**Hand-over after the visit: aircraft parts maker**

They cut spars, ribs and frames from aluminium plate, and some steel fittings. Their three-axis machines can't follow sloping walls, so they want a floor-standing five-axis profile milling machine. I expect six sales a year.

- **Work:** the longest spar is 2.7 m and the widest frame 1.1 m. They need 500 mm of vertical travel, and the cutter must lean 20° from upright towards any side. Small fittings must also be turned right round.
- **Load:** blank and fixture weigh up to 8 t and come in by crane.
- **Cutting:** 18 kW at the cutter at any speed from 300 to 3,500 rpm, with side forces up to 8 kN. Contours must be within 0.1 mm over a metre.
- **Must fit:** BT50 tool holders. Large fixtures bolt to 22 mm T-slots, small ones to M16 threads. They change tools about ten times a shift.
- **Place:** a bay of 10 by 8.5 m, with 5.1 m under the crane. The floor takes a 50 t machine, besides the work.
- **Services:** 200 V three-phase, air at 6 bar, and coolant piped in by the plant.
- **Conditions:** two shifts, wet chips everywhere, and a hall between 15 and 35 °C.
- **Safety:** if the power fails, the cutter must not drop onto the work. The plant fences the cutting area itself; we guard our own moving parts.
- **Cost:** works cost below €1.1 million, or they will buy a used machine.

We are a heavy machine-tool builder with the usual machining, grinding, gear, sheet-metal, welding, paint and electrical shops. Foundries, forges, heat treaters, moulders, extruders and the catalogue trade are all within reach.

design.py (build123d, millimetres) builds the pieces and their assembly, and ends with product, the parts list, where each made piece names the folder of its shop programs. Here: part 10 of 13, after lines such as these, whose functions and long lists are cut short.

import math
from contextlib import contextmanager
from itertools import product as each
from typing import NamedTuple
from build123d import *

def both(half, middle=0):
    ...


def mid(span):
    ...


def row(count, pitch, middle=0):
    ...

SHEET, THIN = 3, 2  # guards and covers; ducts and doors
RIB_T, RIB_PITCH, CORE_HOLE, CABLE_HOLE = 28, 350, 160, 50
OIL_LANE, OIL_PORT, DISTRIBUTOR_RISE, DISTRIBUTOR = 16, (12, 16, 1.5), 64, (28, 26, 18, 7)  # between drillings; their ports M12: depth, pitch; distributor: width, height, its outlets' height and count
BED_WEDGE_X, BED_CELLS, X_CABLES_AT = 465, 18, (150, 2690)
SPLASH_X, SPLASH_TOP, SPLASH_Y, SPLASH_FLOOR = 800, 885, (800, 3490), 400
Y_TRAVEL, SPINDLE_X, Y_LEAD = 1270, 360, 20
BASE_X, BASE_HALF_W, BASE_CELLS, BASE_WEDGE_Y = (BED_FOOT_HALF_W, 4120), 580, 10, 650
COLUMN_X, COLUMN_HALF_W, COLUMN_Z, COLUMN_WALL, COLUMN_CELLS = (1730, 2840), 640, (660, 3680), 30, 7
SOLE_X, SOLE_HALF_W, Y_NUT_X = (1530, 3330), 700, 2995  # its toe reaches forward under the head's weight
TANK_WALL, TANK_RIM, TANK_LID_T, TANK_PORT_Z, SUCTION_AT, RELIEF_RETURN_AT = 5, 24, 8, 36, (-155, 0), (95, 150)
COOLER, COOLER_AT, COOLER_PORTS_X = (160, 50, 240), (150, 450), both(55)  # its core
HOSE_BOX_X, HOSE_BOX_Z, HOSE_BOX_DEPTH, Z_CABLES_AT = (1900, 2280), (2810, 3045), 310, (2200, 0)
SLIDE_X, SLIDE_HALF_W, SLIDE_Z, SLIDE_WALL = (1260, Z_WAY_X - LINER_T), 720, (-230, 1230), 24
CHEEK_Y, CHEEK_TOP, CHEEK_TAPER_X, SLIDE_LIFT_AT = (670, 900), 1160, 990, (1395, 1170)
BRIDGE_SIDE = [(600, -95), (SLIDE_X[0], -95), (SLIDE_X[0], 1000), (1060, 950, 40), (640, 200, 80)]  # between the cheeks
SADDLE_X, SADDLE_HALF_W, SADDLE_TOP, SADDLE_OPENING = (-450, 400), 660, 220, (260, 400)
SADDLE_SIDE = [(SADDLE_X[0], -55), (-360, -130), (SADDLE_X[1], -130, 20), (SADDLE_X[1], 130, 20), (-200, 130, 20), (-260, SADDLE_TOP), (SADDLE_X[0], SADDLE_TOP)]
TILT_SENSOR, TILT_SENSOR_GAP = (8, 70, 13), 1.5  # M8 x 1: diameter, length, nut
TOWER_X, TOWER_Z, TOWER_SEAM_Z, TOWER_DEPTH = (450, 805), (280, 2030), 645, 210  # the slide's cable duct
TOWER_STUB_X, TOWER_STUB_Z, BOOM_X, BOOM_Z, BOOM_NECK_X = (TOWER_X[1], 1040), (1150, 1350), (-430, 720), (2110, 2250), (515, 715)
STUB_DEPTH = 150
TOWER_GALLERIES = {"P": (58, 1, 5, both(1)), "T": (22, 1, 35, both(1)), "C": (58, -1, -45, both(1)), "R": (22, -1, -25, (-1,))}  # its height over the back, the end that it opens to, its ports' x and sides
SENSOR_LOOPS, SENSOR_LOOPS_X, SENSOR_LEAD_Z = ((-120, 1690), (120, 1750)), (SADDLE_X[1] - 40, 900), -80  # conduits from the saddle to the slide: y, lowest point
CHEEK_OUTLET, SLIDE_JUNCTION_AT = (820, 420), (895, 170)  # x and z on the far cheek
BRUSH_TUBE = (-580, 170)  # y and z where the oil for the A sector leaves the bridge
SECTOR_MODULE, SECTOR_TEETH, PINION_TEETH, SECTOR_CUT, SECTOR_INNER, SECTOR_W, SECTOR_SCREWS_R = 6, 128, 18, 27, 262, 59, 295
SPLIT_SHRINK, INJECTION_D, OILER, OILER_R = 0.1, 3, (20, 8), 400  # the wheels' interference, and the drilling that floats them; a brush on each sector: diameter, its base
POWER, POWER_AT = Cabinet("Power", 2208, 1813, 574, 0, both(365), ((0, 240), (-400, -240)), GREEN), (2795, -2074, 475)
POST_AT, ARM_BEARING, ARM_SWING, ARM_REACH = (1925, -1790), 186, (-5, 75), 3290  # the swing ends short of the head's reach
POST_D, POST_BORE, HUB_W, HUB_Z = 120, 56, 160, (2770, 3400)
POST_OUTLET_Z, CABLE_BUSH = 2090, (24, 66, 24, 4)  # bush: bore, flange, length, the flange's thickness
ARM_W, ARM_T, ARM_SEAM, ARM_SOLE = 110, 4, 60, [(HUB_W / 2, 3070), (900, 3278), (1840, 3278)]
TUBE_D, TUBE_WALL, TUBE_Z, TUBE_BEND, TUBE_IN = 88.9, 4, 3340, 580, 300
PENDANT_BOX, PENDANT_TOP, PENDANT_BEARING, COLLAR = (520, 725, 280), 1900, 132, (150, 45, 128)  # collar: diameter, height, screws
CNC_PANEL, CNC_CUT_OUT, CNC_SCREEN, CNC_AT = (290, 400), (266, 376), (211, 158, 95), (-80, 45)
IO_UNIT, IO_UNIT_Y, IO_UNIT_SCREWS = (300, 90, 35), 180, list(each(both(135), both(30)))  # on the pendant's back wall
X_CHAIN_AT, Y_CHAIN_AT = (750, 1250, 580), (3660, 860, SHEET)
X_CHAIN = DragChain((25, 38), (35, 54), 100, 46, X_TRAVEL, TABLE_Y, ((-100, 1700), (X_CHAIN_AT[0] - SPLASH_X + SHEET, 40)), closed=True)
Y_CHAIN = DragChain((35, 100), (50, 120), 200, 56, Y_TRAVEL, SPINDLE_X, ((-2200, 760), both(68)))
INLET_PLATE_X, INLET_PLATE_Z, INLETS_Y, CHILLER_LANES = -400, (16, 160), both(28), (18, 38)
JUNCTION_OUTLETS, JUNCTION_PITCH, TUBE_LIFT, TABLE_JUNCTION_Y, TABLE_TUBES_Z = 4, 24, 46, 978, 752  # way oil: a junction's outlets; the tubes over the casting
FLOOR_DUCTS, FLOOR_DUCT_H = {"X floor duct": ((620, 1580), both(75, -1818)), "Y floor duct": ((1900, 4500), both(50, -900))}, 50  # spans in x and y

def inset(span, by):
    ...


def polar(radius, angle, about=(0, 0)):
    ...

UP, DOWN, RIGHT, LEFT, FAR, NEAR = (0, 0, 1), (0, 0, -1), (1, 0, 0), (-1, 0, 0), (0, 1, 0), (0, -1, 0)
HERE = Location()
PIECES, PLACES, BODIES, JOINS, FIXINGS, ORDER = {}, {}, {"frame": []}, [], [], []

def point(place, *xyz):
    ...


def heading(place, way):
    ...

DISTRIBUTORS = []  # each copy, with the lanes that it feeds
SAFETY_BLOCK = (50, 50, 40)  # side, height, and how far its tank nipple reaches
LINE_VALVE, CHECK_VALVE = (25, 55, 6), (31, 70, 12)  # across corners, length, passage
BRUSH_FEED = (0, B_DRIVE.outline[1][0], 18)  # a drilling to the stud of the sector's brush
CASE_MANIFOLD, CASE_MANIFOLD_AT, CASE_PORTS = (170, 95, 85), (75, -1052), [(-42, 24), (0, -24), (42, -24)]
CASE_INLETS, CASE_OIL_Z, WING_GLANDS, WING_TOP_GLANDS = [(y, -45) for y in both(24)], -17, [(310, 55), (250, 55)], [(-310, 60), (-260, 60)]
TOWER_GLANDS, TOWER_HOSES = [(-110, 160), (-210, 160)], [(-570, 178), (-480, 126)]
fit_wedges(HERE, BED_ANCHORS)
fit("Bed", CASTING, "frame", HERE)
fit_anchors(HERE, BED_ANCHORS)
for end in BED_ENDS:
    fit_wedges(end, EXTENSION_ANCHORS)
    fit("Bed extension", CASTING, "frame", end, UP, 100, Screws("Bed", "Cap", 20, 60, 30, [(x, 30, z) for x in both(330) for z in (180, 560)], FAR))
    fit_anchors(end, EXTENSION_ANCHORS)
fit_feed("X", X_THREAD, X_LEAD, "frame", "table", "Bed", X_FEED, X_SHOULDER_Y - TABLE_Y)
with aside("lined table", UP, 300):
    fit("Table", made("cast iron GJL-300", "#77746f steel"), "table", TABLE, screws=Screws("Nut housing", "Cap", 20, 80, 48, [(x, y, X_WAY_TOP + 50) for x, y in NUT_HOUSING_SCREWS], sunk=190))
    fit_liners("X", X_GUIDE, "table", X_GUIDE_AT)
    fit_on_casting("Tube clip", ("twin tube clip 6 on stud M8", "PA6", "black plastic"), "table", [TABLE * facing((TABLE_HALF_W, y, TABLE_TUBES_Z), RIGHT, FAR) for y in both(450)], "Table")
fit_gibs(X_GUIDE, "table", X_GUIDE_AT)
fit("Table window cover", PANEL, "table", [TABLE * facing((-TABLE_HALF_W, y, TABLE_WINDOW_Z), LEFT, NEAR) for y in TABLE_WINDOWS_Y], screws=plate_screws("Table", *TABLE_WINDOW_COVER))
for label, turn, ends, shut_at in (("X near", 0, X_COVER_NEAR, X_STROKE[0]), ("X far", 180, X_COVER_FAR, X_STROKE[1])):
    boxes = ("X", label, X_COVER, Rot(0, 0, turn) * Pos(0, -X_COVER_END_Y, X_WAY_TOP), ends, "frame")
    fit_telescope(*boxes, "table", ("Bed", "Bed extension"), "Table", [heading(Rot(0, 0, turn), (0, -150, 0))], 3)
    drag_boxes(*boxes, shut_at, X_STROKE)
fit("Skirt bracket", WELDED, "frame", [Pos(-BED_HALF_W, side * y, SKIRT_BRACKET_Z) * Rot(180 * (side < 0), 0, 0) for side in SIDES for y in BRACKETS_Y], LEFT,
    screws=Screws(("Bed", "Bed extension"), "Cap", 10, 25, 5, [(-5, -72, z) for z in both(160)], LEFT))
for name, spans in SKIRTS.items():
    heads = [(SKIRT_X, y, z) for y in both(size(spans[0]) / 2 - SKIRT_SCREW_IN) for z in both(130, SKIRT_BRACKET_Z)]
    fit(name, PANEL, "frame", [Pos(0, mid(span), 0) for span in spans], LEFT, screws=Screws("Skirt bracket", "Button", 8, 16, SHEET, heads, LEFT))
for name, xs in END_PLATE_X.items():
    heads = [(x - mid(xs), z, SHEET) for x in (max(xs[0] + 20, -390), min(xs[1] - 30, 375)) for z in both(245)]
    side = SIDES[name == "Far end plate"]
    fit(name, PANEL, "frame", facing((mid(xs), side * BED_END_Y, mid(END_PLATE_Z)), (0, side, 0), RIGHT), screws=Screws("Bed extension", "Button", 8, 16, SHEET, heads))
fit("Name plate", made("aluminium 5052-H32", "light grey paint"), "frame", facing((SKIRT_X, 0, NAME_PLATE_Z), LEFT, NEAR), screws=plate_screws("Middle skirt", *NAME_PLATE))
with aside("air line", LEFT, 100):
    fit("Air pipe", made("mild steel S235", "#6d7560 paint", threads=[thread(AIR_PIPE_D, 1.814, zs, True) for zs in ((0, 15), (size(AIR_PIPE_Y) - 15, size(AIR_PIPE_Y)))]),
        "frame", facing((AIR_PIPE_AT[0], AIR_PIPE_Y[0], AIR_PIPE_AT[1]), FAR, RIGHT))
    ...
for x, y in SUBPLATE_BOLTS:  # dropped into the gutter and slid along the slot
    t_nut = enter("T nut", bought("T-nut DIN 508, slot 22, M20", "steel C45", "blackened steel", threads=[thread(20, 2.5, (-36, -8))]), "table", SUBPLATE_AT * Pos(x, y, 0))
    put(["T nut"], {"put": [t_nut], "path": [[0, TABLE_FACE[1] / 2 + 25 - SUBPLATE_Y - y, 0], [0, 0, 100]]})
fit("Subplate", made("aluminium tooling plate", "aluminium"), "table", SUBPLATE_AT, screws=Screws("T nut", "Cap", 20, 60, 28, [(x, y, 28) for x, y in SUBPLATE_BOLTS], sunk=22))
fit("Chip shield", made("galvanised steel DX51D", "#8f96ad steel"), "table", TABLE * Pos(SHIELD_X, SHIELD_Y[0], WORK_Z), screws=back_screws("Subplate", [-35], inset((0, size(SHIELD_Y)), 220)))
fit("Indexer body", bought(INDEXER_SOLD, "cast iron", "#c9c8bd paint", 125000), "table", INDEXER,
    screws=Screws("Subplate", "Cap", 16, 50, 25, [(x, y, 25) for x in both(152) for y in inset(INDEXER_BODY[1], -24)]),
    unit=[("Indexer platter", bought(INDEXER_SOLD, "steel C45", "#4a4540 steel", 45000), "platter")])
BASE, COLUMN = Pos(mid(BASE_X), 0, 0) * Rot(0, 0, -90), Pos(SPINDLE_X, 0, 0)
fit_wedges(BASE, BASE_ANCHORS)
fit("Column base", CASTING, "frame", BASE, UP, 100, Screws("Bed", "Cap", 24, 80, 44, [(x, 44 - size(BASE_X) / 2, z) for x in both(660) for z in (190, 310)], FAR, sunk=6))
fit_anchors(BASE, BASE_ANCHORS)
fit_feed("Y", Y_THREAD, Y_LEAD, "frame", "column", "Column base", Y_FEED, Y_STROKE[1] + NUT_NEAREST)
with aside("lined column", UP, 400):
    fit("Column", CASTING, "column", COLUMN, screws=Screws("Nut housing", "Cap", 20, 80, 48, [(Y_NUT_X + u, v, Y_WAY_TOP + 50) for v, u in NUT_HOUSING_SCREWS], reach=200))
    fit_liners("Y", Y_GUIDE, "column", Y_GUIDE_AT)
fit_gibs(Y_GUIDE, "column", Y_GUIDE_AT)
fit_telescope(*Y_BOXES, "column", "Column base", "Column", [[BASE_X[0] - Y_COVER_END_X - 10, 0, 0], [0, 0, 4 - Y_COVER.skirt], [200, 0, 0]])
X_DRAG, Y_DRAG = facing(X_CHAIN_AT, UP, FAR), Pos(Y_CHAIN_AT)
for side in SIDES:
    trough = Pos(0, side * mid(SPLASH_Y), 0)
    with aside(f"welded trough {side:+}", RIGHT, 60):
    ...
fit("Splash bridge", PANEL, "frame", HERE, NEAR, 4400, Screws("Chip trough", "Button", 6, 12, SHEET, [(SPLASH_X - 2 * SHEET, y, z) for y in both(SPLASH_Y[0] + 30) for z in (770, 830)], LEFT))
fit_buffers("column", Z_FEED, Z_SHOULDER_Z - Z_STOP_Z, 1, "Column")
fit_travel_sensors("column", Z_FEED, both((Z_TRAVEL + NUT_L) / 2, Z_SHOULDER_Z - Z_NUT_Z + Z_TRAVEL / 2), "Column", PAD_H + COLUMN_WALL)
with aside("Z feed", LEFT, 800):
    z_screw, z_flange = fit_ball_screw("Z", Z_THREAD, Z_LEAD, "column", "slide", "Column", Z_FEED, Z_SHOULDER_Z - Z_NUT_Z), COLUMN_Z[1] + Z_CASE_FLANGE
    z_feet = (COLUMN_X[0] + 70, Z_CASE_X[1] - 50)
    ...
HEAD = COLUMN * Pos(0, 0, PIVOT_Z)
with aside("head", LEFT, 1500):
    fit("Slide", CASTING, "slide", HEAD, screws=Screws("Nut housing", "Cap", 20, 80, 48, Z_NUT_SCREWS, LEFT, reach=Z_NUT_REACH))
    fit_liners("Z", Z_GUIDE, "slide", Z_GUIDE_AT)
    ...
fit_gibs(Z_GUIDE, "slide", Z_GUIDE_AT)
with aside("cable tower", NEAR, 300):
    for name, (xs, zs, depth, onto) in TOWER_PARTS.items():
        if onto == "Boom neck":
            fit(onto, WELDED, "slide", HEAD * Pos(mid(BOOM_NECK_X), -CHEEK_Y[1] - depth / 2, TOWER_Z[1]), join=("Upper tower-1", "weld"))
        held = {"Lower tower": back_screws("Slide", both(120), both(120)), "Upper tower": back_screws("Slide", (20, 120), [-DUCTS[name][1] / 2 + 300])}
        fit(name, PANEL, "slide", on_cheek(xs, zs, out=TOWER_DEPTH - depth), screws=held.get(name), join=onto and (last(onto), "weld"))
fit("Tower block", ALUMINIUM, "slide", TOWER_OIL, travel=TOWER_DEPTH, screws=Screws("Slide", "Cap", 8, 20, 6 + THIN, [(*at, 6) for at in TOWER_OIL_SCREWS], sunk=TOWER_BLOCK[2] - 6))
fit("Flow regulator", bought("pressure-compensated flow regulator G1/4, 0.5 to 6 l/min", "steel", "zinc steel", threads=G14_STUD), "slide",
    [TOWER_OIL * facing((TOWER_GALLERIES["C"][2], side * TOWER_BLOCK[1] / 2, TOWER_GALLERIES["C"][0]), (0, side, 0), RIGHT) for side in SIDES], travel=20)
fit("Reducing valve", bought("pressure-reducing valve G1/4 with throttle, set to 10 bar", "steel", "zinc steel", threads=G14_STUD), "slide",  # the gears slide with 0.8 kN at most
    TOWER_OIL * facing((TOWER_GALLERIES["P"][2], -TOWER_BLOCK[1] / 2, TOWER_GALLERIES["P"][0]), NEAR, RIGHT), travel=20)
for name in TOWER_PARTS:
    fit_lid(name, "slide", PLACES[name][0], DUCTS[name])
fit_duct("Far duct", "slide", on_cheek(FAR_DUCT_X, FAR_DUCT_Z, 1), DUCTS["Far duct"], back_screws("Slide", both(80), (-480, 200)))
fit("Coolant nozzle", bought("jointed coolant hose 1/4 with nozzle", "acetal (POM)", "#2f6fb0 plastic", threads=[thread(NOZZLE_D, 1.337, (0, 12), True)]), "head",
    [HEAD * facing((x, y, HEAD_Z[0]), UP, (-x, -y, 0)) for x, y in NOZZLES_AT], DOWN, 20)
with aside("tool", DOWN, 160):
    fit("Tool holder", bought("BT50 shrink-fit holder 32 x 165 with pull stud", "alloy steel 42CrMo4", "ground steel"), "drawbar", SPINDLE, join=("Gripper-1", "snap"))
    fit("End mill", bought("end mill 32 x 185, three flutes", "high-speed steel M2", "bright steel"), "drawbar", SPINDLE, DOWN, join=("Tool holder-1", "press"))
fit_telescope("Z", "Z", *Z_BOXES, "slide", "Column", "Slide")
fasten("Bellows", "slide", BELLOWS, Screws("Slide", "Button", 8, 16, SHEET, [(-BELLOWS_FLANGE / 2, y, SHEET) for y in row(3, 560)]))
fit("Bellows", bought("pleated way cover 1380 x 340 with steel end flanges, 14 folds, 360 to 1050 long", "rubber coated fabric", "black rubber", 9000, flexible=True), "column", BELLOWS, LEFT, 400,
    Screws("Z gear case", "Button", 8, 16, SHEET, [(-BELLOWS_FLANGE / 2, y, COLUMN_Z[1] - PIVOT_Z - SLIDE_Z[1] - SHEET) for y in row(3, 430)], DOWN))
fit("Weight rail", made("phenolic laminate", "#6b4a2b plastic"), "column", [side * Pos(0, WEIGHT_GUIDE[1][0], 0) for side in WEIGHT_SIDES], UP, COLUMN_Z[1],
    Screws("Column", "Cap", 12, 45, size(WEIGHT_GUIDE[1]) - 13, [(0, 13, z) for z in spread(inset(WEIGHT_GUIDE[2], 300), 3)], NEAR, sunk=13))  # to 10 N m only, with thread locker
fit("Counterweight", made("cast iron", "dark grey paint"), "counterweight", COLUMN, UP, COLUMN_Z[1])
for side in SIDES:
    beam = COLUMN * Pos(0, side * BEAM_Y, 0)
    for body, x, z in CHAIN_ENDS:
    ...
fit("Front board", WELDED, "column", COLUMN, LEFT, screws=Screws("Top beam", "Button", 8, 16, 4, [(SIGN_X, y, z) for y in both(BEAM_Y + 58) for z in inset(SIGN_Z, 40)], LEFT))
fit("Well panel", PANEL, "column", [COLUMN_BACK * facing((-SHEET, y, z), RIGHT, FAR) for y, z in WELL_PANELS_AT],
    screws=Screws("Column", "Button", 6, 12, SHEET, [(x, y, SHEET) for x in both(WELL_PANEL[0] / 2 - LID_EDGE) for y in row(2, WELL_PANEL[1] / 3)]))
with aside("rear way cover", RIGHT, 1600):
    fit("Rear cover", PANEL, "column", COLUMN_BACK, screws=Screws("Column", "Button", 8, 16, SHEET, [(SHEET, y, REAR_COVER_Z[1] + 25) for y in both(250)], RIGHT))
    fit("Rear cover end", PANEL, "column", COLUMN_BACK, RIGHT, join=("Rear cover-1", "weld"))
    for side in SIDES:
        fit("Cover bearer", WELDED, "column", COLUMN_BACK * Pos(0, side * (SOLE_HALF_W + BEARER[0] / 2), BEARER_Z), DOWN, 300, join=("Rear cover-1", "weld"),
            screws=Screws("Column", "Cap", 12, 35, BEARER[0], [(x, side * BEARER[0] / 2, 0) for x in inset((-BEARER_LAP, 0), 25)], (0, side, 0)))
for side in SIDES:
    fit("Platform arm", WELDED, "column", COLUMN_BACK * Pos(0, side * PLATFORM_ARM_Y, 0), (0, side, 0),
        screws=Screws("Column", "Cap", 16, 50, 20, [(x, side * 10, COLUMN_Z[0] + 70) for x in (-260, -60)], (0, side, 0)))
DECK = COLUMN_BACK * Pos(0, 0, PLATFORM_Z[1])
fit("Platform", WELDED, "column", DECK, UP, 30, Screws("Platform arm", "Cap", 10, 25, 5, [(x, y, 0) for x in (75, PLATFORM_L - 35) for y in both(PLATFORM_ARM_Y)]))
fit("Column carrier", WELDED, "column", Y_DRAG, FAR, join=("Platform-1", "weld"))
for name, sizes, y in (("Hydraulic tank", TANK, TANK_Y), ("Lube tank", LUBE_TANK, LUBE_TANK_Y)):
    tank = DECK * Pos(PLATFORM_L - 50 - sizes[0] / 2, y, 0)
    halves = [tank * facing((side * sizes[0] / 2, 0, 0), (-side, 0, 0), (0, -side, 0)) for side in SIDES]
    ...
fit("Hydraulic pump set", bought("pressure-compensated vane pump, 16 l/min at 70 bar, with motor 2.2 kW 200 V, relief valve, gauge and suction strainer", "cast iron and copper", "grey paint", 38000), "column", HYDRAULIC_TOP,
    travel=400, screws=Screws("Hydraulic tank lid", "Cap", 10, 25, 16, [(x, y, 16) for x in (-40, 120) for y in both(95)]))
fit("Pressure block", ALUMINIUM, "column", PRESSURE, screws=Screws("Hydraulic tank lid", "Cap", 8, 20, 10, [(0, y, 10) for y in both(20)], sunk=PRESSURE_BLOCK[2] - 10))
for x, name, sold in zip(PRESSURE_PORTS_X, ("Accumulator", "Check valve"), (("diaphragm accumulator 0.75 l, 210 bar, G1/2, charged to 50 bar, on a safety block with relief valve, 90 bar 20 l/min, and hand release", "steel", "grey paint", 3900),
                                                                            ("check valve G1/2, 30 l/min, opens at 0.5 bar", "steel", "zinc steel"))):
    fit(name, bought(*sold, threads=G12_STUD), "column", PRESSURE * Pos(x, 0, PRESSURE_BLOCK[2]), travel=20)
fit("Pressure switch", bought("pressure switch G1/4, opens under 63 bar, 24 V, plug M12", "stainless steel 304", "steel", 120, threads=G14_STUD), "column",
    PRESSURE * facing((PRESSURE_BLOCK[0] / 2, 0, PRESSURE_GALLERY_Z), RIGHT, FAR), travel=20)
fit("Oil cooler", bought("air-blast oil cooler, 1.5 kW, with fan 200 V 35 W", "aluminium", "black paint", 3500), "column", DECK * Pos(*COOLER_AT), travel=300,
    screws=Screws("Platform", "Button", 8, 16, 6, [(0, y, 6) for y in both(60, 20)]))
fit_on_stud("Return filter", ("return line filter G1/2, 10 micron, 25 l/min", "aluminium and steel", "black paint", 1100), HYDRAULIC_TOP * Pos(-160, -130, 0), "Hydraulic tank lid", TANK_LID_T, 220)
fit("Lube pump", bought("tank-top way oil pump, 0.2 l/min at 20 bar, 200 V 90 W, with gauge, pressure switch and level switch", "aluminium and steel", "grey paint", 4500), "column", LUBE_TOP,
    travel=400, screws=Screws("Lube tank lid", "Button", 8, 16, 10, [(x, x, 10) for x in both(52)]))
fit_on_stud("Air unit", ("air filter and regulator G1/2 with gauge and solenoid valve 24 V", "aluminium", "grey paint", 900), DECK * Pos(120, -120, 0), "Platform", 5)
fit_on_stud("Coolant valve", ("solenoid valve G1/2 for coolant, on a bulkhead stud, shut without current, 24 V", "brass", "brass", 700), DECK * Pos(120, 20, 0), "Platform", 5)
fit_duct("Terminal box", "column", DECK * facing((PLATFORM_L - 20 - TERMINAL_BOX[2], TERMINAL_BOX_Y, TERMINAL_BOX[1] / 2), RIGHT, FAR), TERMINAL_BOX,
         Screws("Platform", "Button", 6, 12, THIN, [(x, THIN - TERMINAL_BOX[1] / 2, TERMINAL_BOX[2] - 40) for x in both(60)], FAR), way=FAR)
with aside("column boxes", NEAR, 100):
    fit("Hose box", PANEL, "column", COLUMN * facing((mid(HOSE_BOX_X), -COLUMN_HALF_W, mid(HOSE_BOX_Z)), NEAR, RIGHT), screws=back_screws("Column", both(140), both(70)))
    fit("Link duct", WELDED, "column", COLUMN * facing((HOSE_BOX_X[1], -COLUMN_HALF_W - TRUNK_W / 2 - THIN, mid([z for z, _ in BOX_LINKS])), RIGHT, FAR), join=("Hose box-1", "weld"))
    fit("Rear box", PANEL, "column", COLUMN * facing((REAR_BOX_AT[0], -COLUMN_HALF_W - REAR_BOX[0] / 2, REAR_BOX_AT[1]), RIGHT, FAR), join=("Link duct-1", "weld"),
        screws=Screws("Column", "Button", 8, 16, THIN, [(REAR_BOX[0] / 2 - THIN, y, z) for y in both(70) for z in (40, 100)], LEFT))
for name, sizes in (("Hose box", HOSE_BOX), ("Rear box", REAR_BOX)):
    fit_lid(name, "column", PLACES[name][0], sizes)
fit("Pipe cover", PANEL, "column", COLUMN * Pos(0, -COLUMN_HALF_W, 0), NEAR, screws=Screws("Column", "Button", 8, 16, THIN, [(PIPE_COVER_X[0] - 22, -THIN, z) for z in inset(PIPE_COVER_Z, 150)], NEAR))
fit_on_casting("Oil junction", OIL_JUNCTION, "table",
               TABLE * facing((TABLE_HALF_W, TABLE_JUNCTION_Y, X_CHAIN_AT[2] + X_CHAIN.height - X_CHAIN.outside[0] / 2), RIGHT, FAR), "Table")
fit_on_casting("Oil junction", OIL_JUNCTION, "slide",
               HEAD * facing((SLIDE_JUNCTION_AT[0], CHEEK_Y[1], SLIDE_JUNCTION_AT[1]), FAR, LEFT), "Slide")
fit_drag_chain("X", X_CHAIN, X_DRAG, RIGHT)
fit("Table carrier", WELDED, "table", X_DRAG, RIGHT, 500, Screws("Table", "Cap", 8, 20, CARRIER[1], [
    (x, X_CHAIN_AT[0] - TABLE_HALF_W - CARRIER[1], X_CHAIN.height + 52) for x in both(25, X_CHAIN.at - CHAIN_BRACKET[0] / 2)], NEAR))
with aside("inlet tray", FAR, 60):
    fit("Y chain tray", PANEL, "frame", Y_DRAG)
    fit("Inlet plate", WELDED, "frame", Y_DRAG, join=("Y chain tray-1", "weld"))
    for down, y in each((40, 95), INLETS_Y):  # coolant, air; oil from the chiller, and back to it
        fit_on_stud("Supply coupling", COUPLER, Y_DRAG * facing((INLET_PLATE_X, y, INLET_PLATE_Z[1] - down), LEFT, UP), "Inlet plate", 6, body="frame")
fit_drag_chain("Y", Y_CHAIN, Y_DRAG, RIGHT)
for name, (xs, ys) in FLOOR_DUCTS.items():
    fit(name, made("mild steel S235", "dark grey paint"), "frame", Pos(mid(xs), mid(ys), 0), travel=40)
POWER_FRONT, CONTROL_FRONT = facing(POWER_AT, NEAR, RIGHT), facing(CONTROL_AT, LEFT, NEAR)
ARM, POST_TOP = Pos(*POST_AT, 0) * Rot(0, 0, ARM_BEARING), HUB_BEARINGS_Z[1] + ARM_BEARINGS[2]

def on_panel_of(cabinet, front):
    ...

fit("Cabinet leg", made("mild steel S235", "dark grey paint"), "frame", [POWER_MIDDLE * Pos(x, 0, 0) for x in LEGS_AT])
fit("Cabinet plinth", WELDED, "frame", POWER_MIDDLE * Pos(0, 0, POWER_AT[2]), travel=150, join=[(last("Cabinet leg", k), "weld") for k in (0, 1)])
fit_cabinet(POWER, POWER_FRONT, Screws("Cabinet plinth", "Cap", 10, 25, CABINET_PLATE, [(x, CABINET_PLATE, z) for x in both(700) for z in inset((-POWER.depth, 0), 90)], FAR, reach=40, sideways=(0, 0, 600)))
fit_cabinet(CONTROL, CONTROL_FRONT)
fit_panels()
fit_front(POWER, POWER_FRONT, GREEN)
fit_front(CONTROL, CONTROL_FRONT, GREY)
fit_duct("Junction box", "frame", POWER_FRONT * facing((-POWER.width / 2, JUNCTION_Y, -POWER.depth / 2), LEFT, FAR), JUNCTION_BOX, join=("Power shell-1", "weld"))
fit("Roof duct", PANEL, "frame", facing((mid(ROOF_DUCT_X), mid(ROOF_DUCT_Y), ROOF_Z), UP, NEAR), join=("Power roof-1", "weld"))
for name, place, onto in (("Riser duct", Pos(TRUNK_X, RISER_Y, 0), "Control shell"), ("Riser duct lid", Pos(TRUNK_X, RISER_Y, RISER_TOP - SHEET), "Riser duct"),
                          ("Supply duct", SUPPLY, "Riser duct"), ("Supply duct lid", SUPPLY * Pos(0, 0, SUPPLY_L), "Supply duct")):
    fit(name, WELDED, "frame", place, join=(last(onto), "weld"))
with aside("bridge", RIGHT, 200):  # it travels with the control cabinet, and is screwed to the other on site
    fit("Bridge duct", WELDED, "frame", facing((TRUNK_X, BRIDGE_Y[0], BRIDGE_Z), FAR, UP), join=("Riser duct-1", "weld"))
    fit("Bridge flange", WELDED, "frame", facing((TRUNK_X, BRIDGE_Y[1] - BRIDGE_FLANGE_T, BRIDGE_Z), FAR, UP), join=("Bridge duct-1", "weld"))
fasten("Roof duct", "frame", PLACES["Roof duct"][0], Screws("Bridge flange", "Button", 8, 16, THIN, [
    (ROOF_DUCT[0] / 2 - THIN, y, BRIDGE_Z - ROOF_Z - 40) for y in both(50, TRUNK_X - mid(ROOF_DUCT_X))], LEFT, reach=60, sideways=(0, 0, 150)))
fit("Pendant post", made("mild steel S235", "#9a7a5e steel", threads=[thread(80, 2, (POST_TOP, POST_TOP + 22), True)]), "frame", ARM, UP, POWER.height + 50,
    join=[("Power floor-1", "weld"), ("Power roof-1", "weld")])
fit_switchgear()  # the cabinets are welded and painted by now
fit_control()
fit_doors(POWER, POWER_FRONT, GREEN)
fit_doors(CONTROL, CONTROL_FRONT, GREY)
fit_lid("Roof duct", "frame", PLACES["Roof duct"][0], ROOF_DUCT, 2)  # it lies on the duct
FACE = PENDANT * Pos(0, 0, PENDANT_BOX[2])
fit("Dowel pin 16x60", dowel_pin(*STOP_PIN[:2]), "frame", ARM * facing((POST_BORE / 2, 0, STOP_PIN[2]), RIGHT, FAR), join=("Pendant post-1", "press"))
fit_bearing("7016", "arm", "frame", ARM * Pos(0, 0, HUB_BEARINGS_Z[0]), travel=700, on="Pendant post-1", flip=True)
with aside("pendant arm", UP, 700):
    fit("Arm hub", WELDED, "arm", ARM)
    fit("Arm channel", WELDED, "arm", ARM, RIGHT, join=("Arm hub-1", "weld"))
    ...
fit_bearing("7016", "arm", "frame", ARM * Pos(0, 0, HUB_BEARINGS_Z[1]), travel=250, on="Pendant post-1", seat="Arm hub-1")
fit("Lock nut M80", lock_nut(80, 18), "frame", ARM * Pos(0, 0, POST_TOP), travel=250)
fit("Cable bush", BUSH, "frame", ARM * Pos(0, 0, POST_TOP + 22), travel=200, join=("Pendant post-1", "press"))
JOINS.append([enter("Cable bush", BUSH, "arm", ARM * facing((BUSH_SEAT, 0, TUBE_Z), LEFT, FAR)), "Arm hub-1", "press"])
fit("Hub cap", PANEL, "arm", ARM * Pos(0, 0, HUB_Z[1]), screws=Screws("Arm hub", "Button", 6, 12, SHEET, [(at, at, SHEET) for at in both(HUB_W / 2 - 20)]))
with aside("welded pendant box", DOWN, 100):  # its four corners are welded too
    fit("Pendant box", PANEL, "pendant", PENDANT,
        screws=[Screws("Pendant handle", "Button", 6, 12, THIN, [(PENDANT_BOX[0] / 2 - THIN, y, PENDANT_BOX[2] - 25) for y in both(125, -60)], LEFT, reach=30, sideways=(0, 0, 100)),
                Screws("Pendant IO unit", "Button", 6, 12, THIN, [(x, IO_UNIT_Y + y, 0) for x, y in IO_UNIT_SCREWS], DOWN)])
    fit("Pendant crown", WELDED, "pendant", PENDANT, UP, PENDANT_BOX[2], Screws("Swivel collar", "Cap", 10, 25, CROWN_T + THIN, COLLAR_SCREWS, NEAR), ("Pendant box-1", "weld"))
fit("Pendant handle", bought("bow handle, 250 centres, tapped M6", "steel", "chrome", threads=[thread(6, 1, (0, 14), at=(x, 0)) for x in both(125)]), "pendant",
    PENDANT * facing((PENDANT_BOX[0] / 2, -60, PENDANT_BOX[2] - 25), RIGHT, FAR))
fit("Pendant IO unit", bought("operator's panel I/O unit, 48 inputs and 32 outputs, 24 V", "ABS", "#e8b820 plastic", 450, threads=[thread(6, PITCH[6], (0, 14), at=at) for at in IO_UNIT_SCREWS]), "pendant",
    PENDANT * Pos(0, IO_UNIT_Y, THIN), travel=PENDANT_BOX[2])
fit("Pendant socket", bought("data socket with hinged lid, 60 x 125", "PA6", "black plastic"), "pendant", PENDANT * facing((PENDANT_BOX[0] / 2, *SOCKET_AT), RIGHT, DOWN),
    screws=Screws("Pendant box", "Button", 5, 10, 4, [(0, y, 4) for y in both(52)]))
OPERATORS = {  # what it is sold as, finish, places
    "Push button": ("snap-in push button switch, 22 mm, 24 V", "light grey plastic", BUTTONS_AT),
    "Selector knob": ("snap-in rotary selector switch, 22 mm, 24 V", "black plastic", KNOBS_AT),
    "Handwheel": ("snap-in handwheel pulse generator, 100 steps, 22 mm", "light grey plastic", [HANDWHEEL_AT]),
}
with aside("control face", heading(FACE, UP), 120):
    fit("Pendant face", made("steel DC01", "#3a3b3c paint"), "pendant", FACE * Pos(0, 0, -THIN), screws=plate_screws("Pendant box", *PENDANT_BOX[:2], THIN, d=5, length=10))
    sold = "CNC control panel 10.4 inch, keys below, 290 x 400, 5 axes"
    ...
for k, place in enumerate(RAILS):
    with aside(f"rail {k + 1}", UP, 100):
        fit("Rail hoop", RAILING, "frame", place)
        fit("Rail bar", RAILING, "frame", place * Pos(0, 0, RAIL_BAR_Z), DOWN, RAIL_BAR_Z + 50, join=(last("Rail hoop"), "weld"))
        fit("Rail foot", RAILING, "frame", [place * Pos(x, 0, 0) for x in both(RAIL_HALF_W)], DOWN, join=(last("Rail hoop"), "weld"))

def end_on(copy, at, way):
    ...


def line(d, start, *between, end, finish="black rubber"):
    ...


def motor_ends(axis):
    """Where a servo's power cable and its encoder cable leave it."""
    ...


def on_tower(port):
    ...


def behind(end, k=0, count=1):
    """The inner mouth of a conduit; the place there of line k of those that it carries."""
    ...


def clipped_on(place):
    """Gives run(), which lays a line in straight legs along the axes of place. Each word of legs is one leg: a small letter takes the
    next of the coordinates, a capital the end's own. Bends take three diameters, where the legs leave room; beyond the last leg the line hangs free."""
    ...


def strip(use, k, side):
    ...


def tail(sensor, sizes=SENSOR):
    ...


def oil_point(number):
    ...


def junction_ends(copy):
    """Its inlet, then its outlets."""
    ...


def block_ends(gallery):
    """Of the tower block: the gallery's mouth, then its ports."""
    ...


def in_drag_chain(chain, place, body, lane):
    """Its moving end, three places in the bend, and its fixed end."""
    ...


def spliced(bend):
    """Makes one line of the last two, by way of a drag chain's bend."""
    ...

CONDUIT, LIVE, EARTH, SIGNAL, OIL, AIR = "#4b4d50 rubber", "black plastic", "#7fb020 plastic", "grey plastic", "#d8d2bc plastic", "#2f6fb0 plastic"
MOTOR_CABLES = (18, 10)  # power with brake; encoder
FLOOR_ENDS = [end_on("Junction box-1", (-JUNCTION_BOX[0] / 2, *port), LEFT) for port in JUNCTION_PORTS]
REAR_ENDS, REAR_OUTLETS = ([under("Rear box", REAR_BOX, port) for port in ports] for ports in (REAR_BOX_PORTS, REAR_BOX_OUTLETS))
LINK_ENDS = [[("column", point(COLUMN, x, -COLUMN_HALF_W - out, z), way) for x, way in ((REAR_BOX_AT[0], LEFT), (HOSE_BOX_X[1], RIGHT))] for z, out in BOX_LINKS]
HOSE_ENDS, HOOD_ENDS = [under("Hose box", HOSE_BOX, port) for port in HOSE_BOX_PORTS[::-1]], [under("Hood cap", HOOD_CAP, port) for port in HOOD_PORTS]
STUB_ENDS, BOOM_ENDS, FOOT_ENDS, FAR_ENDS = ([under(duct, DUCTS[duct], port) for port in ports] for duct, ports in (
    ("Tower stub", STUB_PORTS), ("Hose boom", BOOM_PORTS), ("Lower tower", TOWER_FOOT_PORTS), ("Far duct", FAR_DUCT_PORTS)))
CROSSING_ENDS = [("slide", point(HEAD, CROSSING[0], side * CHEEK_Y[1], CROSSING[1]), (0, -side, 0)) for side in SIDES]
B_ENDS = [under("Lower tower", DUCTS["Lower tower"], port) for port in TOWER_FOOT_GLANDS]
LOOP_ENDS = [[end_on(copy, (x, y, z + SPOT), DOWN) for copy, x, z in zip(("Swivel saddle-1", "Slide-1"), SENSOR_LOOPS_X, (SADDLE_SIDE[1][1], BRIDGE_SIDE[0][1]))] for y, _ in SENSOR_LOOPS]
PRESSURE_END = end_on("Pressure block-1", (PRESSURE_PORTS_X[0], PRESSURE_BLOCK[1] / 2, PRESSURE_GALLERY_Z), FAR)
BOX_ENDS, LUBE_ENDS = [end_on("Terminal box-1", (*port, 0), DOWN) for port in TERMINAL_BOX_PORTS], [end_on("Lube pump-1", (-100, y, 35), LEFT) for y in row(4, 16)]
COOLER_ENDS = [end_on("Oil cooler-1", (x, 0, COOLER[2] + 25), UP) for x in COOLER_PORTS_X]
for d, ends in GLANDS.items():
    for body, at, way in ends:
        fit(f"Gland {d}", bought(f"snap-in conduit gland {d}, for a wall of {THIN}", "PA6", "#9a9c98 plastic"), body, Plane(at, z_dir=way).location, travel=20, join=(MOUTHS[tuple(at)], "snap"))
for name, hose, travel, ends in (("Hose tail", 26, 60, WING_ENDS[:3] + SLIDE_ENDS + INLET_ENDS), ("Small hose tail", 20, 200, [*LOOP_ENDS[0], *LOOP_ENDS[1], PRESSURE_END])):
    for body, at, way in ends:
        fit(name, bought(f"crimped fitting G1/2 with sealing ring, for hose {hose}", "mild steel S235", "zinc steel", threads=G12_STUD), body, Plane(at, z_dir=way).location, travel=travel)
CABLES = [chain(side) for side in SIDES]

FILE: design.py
def wire_pendant():
    run, backs = clipped_on(FACE), [(x, y, -65) for y in (-150, 150) for x in row(22, 11)]
    poles = {"Contact block": list(each(both(9), both(14)))} | dict.fromkeys(OPERATORS, [(0, y) for y in both(5)])
    switches = [end_on(f"{name}-{k + 1}", (*at, -48), DOWN) for name, ats in poles.items() for k in range(len(PLACES[name])) for at in ats]
    leads = [(2, end) for end in sorted(switches, key=lambda end: end[1][2])] + [(6, end_on("Key strip-1", (0, 0, 0), DOWN))]
    for k, ((d, start), at) in enumerate(zip(leads, backs)):
        run(d, start, end_on("CNC panel-1", at, DOWN), "z X Y Z", -90 - 2.2 * k, finish=SIGNAL)
    run(6, end_on("Pendant socket-1", (0, 0, 0), DOWN), end_on("CNC panel-1", backs[-1], DOWN), "X Y Z", finish=SIGNAL)
    run(6, end_on("Pendant IO unit-1", (-100, 0, IO_UNIT[2]), UP), end_on("CNC panel-1", backs[-10], DOWN), "z XY Z", -180, finish=SIGNAL)
    way = [("pendant", (ARM_REACH, PENDANT_TOP - 60), UP), ("arm", (ARM_REACH, TUBE_Z - TUBE_BEND), UP), ("arm", (ARM_REACH - TUBE_BEND, TUBE_Z), LEFT), ("arm", (ARM_SOLE[1][0], TUBE_Z), LEFT),
           ("arm", (HUB_W / 2, TUBE_Z), LEFT), ("frame", (0, TUBE_Z - HUB_W / 2), DOWN), ("frame", (0, POST_OUTLET_Z + 45), DOWN)]
    clipped_on(on_panel_of(POWER, POWER_FRONT))(14, end_on("Pendant post-1", (-45, 0, POST_OUTLET_Z), LEFT), strip("Stop", 1, -1), "x y X Z Y", -740, 400, finish=SIGNAL)
    CABLES[-1]["through"][:0] = [list(end_on("CNC panel-1", (-CNC_AT[0], 120, -65), DOWN)), *([body, point(ARM, x, 0, z), heading(ARM, to)] for body, (x, z), to in way)]


def wire_feeds():
    """X and Y, along the floor and up into bed and base."""
    run = clipped_on(HERE)
    for k, (d, x_plug, y_plug) in enumerate(zip(MOTOR_CABLES, motor_ends("X"), motor_ends("Y"))):
        run(d, FLOOR_ENDS[k], x_plug, "z x y z xY Z X", SHEET + d / 2, X_CABLES_AT[0] + 16 * k - 6, X_CABLES_AT[1], 505, 178)
        run(d, FLOOR_ENDS[2 + k], y_plug, "z x y X y Z Y", SHEET + d / 2, 1800 - 25 * k, inset(FLOOR_DUCTS["Y floor duct"][1], 25)[k], -220)
    for k in range(6):
        end = tail(f"Travel sensor-{k + 1}")
        room = min(row(BASE_CELLS, RIB_PITCH, mid(BASE_X)), key=lambda x: abs(x - end[1][0]))
        run(5, FLOOR_ENDS[4 + k // 3], end, *(("z x Y X Z", SHEET + 2.5, 110 + 6 * k) if k < 3 else ("z x Y x z X Z", 2.5, 1800 + 6 * k, room + 6 * k, 150)), finish=SIGNAL)
    run(10, FLOOR_ENDS[6], ("frame", (1800, -BASE_HALF_W, 150), NEAR), "z y X Z Y", 5, -800, finish=EARTH)


def pipe_platform():
    """Between the units on the platform."""
    run = clipped_on(DECK)
    run(20, end_on("Hydraulic pump set-1", (-130, 0, 187), UP), end_on("Check valve-1", (0, 0, CHECK_VALVE[1]), UP), "z XY Z", 680)
    run(12, end_on("Accumulator-1", (0, SAFETY_BLOCK[2], SAFETY_BLOCK[1] / 2), FAR), end_on("Hydraulic tank lid-1", (*RELIEF_RETURN_AT, TANK_LID_T), UP), "y X Y Z", -220)
    run(20, COOLER_ENDS[0], end_on("Return filter-1", (0, -56, 33), NEAR), "z y x y Z X Y", 340, 300, 68, -700)
    run(12, BOX_ENDS[0], end_on("Hydraulic pump set-1", (40, -165, 125), NEAR), "x z y X Z Y", 400, 700, -680)
    run(5, BOX_ENDS[1], end_on("Pressure switch-1", (0, 0, 60), UP), "x Z Y X", 380, finish=SIGNAL)
    run(7, BOX_ENDS[2], end_on("Air unit-1", (0, 75, 142), FAR), "x y Z X Y", 200, -15, finish=SIGNAL)
    run(7, BOX_ENDS[2], end_on("Coolant valve-1", (70, 0, 45), RIGHT), "x YZ X", 260, finish=SIGNAL)
    run(7, BOX_ENDS[4], end_on("Oil cooler-1", (0, COOLER[1] / 2 + 20, (COOLER[0] + COOLER[2]) / 2 - 4), UP), "X z Y Z", 290)
    run(5, BOX_ENDS[5], end_on("Lube pump-1", (0, -45, 35), NEAR), "X Z Y", finish=SIGNAL)
    run(9, BOX_ENDS[6], end_on("Lube pump-1", (0, -52, 110), NEAR), "x Z X Y", 430)
    for k in (1, 2):
        run(6, LUBE_ENDS[k], oil_point(3 + k), "x y z X Z Y", 15 + 8 * k, 758 + 7 * k, -200, finish=OIL)


def pipe_drag_chains():
    """Coolant and air to the column, and way oil from it to the table."""
    on_deck, run = clipped_on(DECK), clipped_on(HERE)
    for k, (d, unit, lane, finish) in enumerate(((24, "Coolant valve-1", -35, LIVE), (10, "Air unit-1", -14, AIR))):
        moving, *bend, fixed = in_drag_chain(Y_CHAIN, Y_DRAG, "column", lane)
        on_deck(d, end_on(unit, (0, 0, -50), DOWN), moving, "z Y Z X", -135 - 30 * k, finish=finish)
        CABLES.append(line(d, fixed, end=end_on(f"Supply coupling-{k + 1}", (0, 0, -50), DOWN)))
        spliced(bend)
    moving, *bend, fixed = in_drag_chain(Y_CHAIN, Y_DRAG, "column", 0)
    on_table, *table_bend, on_trough = in_drag_chain(X_CHAIN, X_DRAG, "table", 0)
    inlet, *outlets = junction_ends("Oil junction-1")
    on_deck(8, LUBE_ENDS[3], moving, "x Y Z X", 50, finish=OIL)
    run(8, fixed, on_trough, "x z X y Z Y", Y_CHAIN_AT[0] - 120, SHEET + 4, SPLASH_Y[0] - 40)
    spliced(bend)
    run(8, on_table, inlet, "y X Y", inlet[1][1] + 70)
    spliced([behind(place) for place in table_bend[::-1]])
    for outlet, number, z in zip(outlets, (2, 1, 3), (TABLE_TUBES_Z + 6, TABLE_TUBES_Z - 6, TABLE_TUBES_Z - 18)):
        run(6, outlet, oil_point(number), "z Y Z X", z, finish=OIL)


def pipe_ways():
    """From each outlet of a distributor to its drilling."""
    width, _, z, _ = DISTRIBUTOR
    for copy, lanes in DISTRIBUTORS:
        for x in (lane * OIL_LANE for lane in lanes):
            CABLES.append(line(4, end_on(copy, (x, -width, z), NEAR), end=end_on(copy, (x, -DISTRIBUTOR_RISE, 0), UP), finish=OIL))


def pipe_column():
    """From the platform up to the rear box, and through the boxes."""
    run = clipped_on(COLUMN)
    rising = [(20, COOLER_ENDS[1], "", [], LIVE), (20, PRESSURE_END, "y ", [-170], LIVE), (10, end_on("Air unit-1", (0, 0, 170), UP), "", [], AIR),
              (24, end_on("Coolant valve-1", (0, 0, 110), UP), "", [], LIVE), (6, LUBE_ENDS[0], "x ", [SOLE_X[1] + 20], OIL), (18, BOX_ENDS[3], "x ", [SOLE_X[1] + 40], LIVE)]
    for k, ((d, start, first, lanes, finish), outlet) in enumerate(zip(rising, REAR_OUTLETS)):
        run(d, start, outlet, first + "z Y X Z", *lanes, 1540 + 36 * k, finish=finish)
        run(d, behind(outlet), *((behind(LINK_ENDS[0][0], k, 5), "z YZ", 2875) if k < 5 else (behind(REAR_ENDS[0], 0, 2), "z XY", 2940)), finish=finish)
    for k, (lane, outlet) in enumerate(zip(CHILLER_LANES, REAR_OUTLETS[len(rising):])):
        moving, *bend, fixed = in_drag_chain(Y_CHAIN, Y_DRAG, "column", lane)
        run(16, outlet, moving, "z x Y Z X", 1500 - 36 * k, SOLE_X[1] + 64 + 20 * k)
        CABLES.append(line(16, fixed, end=end_on(f"Supply coupling-{k + 3}", (0, 0, -50), DOWN)))
        spliced(bend)
        run(16, behind(outlet), behind(LINK_ENDS[1][0], 2 * k + 1, 4), "z YZ", 2915)
    for k, start in enumerate(REAR_ENDS):
        run(22, behind(start, 1, 2), behind(LINK_ENDS[1][0], k, 2), "Z Y X")
    for k, end in enumerate(HOSE_ENDS):
        run(22, behind(LINK_ENDS[k != 2][1], k, 3), behind(end), "X Y Z")
    within = [*zip(MOTOR_CABLES, motor_ends("Z")), *((5, tail(f"Travel sensor-{k}")) for k in (7, 8, 9))]
    for k, (d, start) in enumerate(within):
        x, z = polar(15 * (k > 0), 90 * k, (mid(HOSE_BOX_X), mid(HOSE_BOX_Z)))
        down = ("x z x y Z Y X", Z_CABLES_AT[0] + 16 * k - 6, z, x) if k < 2 else ("x z y Z Y X", x, z)
        run(d, start, behind(LINK_ENDS[1][1], 1, 3), *down, -COLUMN_HALF_W - 60, finish=LIVE if k < 2 else SIGNAL)

def pipe_tower():
    """From the stub to the tower block, the boom and the tower's outlets, and on to manifold and range valve."""
    run, wall = clipped_on(HEAD), -CHEEK_Y[1] - TOWER_DEPTH + STUB_DEPTH / 2
    (supply, _, to_release), (drain, from_range, from_release), (chilled, *_), (warmed, from_jacket) = map(block_ends, TOWER_GALLERIES)
    to_jacket, to_jet, to_range = (end_on(valve, (0, 0, LINE_VALVE[1]), UP) for valve in ("Flow regulator-1", "Flow regulator-2", "Reducing valve-1"))
    for k, (d, start, end) in enumerate(zip((30, 18), STUB_ENDS, BOOM_ENDS)):  # the spindle motor's cables; air and signals
        run(d, behind(start), behind(end), "z xy x Y z X Z", mid(TOWER_STUB_Z) + 32 * k - 4, TOWER_X[1] + 10, wall - 14, mid(BOOM_NECK_X) + 24 - 40 * k, mid(BOOM_Z) + 25 - 34 * k)
    sideways = [*(behind(on_tower(port)) for port in TOWER_GLANDS + TOWER_HOSES[:1]), supply, drain]
    for k, (d, end, x) in enumerate(zip((*MOTOR_CABLES, 20, 16, 16), sideways, (*row(3, 24, 596), 755, 775))):
        run(d, behind(STUB_ENDS[2], k, 9), end, "z y x ZY X", mid(TOWER_STUB_Z) - 28 + 7 * k, wall + 22, x)
    for k, (d, conduit, end) in enumerate(zip((*MOTOR_CABLES, 7, 7), (1, 1, 0, 0), (*B_ENDS, FOOT_ENDS[1], FOOT_ENDS[6])), 5):  # the B servo's cables; the range valve's leads
        run(d, behind(STUB_ENDS[conduit], k, 9), behind(end), "z y X z Y Z", mid(TOWER_STUB_Z) - 28 + 7 * k, wall + 22, TOWER_Z[0] + 60, finish=LIVE if d > 7 else SIGNAL)
    for k, end in enumerate((chilled, warmed)):
        run(16, behind(STUB_ENDS[1], k, 2), end, "z y x ZY X", mid(TOWER_STUB_Z) - 36 + 6 * k, wall - 2 - 26 * k, TOWER_X[0] + 66 - 44 * k)
    run(12, to_jacket, behind(on_tower(TOWER_HOSES[1])), "z xY Z X", TOWER_Z[0] + 70, TOWER_X[0] + 45)
    run(14, behind(STUB_ENDS[0], 0, 2), behind(CROSSING_ENDS[0]), "z y X Z Y", mid(TOWER_STUB_Z), wall + 40)
    for start, k in ((from_jacket, 0), (to_range, 2), (from_range, 3)):
        run(12, start, behind(FOOT_ENDS[k]), "z XY Z", TOWER_Z[0] + 50)
    for k, start in enumerate((to_jet, from_release, to_release, behind(FOOT_ENDS[4]), behind(FOOT_ENDS[5]))):  # the last two work the range cylinder
        run(10, start, behind(BOOM_ENDS[1], k, 5), "z xy z X Y Z", TOWER_SEAM_Z + 14 * k, mid(TOWER_X) - 36 + 14 * k, -CHEEK_Y[1] - 70, BOOM_Z[0] + 35 + 12 * k)
    served = [end_on("Slide manifold-1", (CASE_PORTS[1][0], CASE_MANIFOLD[1] / 2, CASE_OIL_Z), FAR)]
    served += [end_on("Solenoid valve-1", at, FAR) for at in ((-87, 72, 68), *((x, 57, 15) for x in row(4, 24)), (87, 72, 68))]
    for k, ((d, finish), start, end) in enumerate(zip(FOOT_LINES, FOOT_ENDS, served)):
        run(d, start, end, *(("Z y X Y", -CHEEK_Y[1] - 10) if k == 0 else ("z XYz Z", 230, 110)), finish=finish)


def pipe_far_duct():
    """Way oil to the slide, and the cables of the A and B sensors."""
    run, crossing = clipped_on(HEAD), behind(CROSSING_ENDS[1])
    inlet, *outlets = junction_ends("Oil junction-2")
    for k, (mouth, end, legs) in enumerate(zip(FAR_ENDS, (inlet, tail("Tilt sensor-4", TILT_SENSOR), tail("Tilt sensor-3", TILT_SENSOR)), (("z x Z X", 240, 800), ("z X Z Y", 110), ("z X Z Y", 122)))):
        finish = SIGNAL if k else OIL
        run(6, crossing, behind(mouth), "Y z X Z", 600 + 20 * k, finish=finish)
        run(6, mouth, end, *legs, finish=finish)
    for k, outlet in enumerate(outlets[:2]):
        run(6, outlet, oil_point(7 - k), "z x xy X Z Y", 120 - 12 * k, CHEEK_TAPER_X + 20, SLIDE_X[0] + 20, SLIDE_HALF_W + TUBE_LIFT, finish=OIL)
    brush_a, brush_b = end_on("Sector oiler-1", (0, 0, OILER[1] + SECTOR_W - 8), UP), end_on("B bearing plate-1", BRUSH_FEED, NEAR)
    into_bridge = (CHEEK_Y[1] + 2 * TUBE_LIFT, 240, CHEEK_OUTLET[0] - 25, CHEEK_Y[1] + TUBE_LIFT, *CHEEK_OUTLET[::-1], mid(CHEEK_Y), BRUSH_TUBE[1])
    run(4, outlets[2], brush_a, "z y z x y z x y z y x z x Z Y", 130, *into_bridge, BRUSH_TUBE[0], BRIDGE_SIDE[0][0] - 20, 420, brush_a[1][0] - SPINDLE_X, finish=OIL)
    run(4, outlets[3], behind(LOOP_ENDS[1][1]), "z y z x y z x y z Y X Z", 130, *into_bridge, finish=OIL)
    run(4, behind(LOOP_ENDS[1][0]), brush_b, "z x z y x z X Y Z", SENSOR_LEAD_Z, SADDLE_X[1] + 15, SADDLE_SIDE[3][1] + 4, SADDLE_OPENING[1] + 20, -190, SADDLE_TOP + 20, finish=OIL)
    sensors = sorted((tail(f"Tilt sensor-{k}", TILT_SENSOR) for k in (1, 2)), key=lambda end: end[1][1])
    for sensor, (on_saddle, on_slide), lane in zip(sensors, LOOP_ENDS, both(3)):
        run(5, sensor, behind(on_saddle), "x Y z X Z", SADDLE_X[1] + 62, SENSOR_LEAD_Z, finish=SIGNAL)
        run(5, behind(on_slide), crossing, "z x y z y XZ Y", 170, CHEEK_OUTLET[0] + lane, mid(CHEEK_Y), CHEEK_OUTLET[1], CHEEK_Y[1] + 25, finish=SIGNAL)
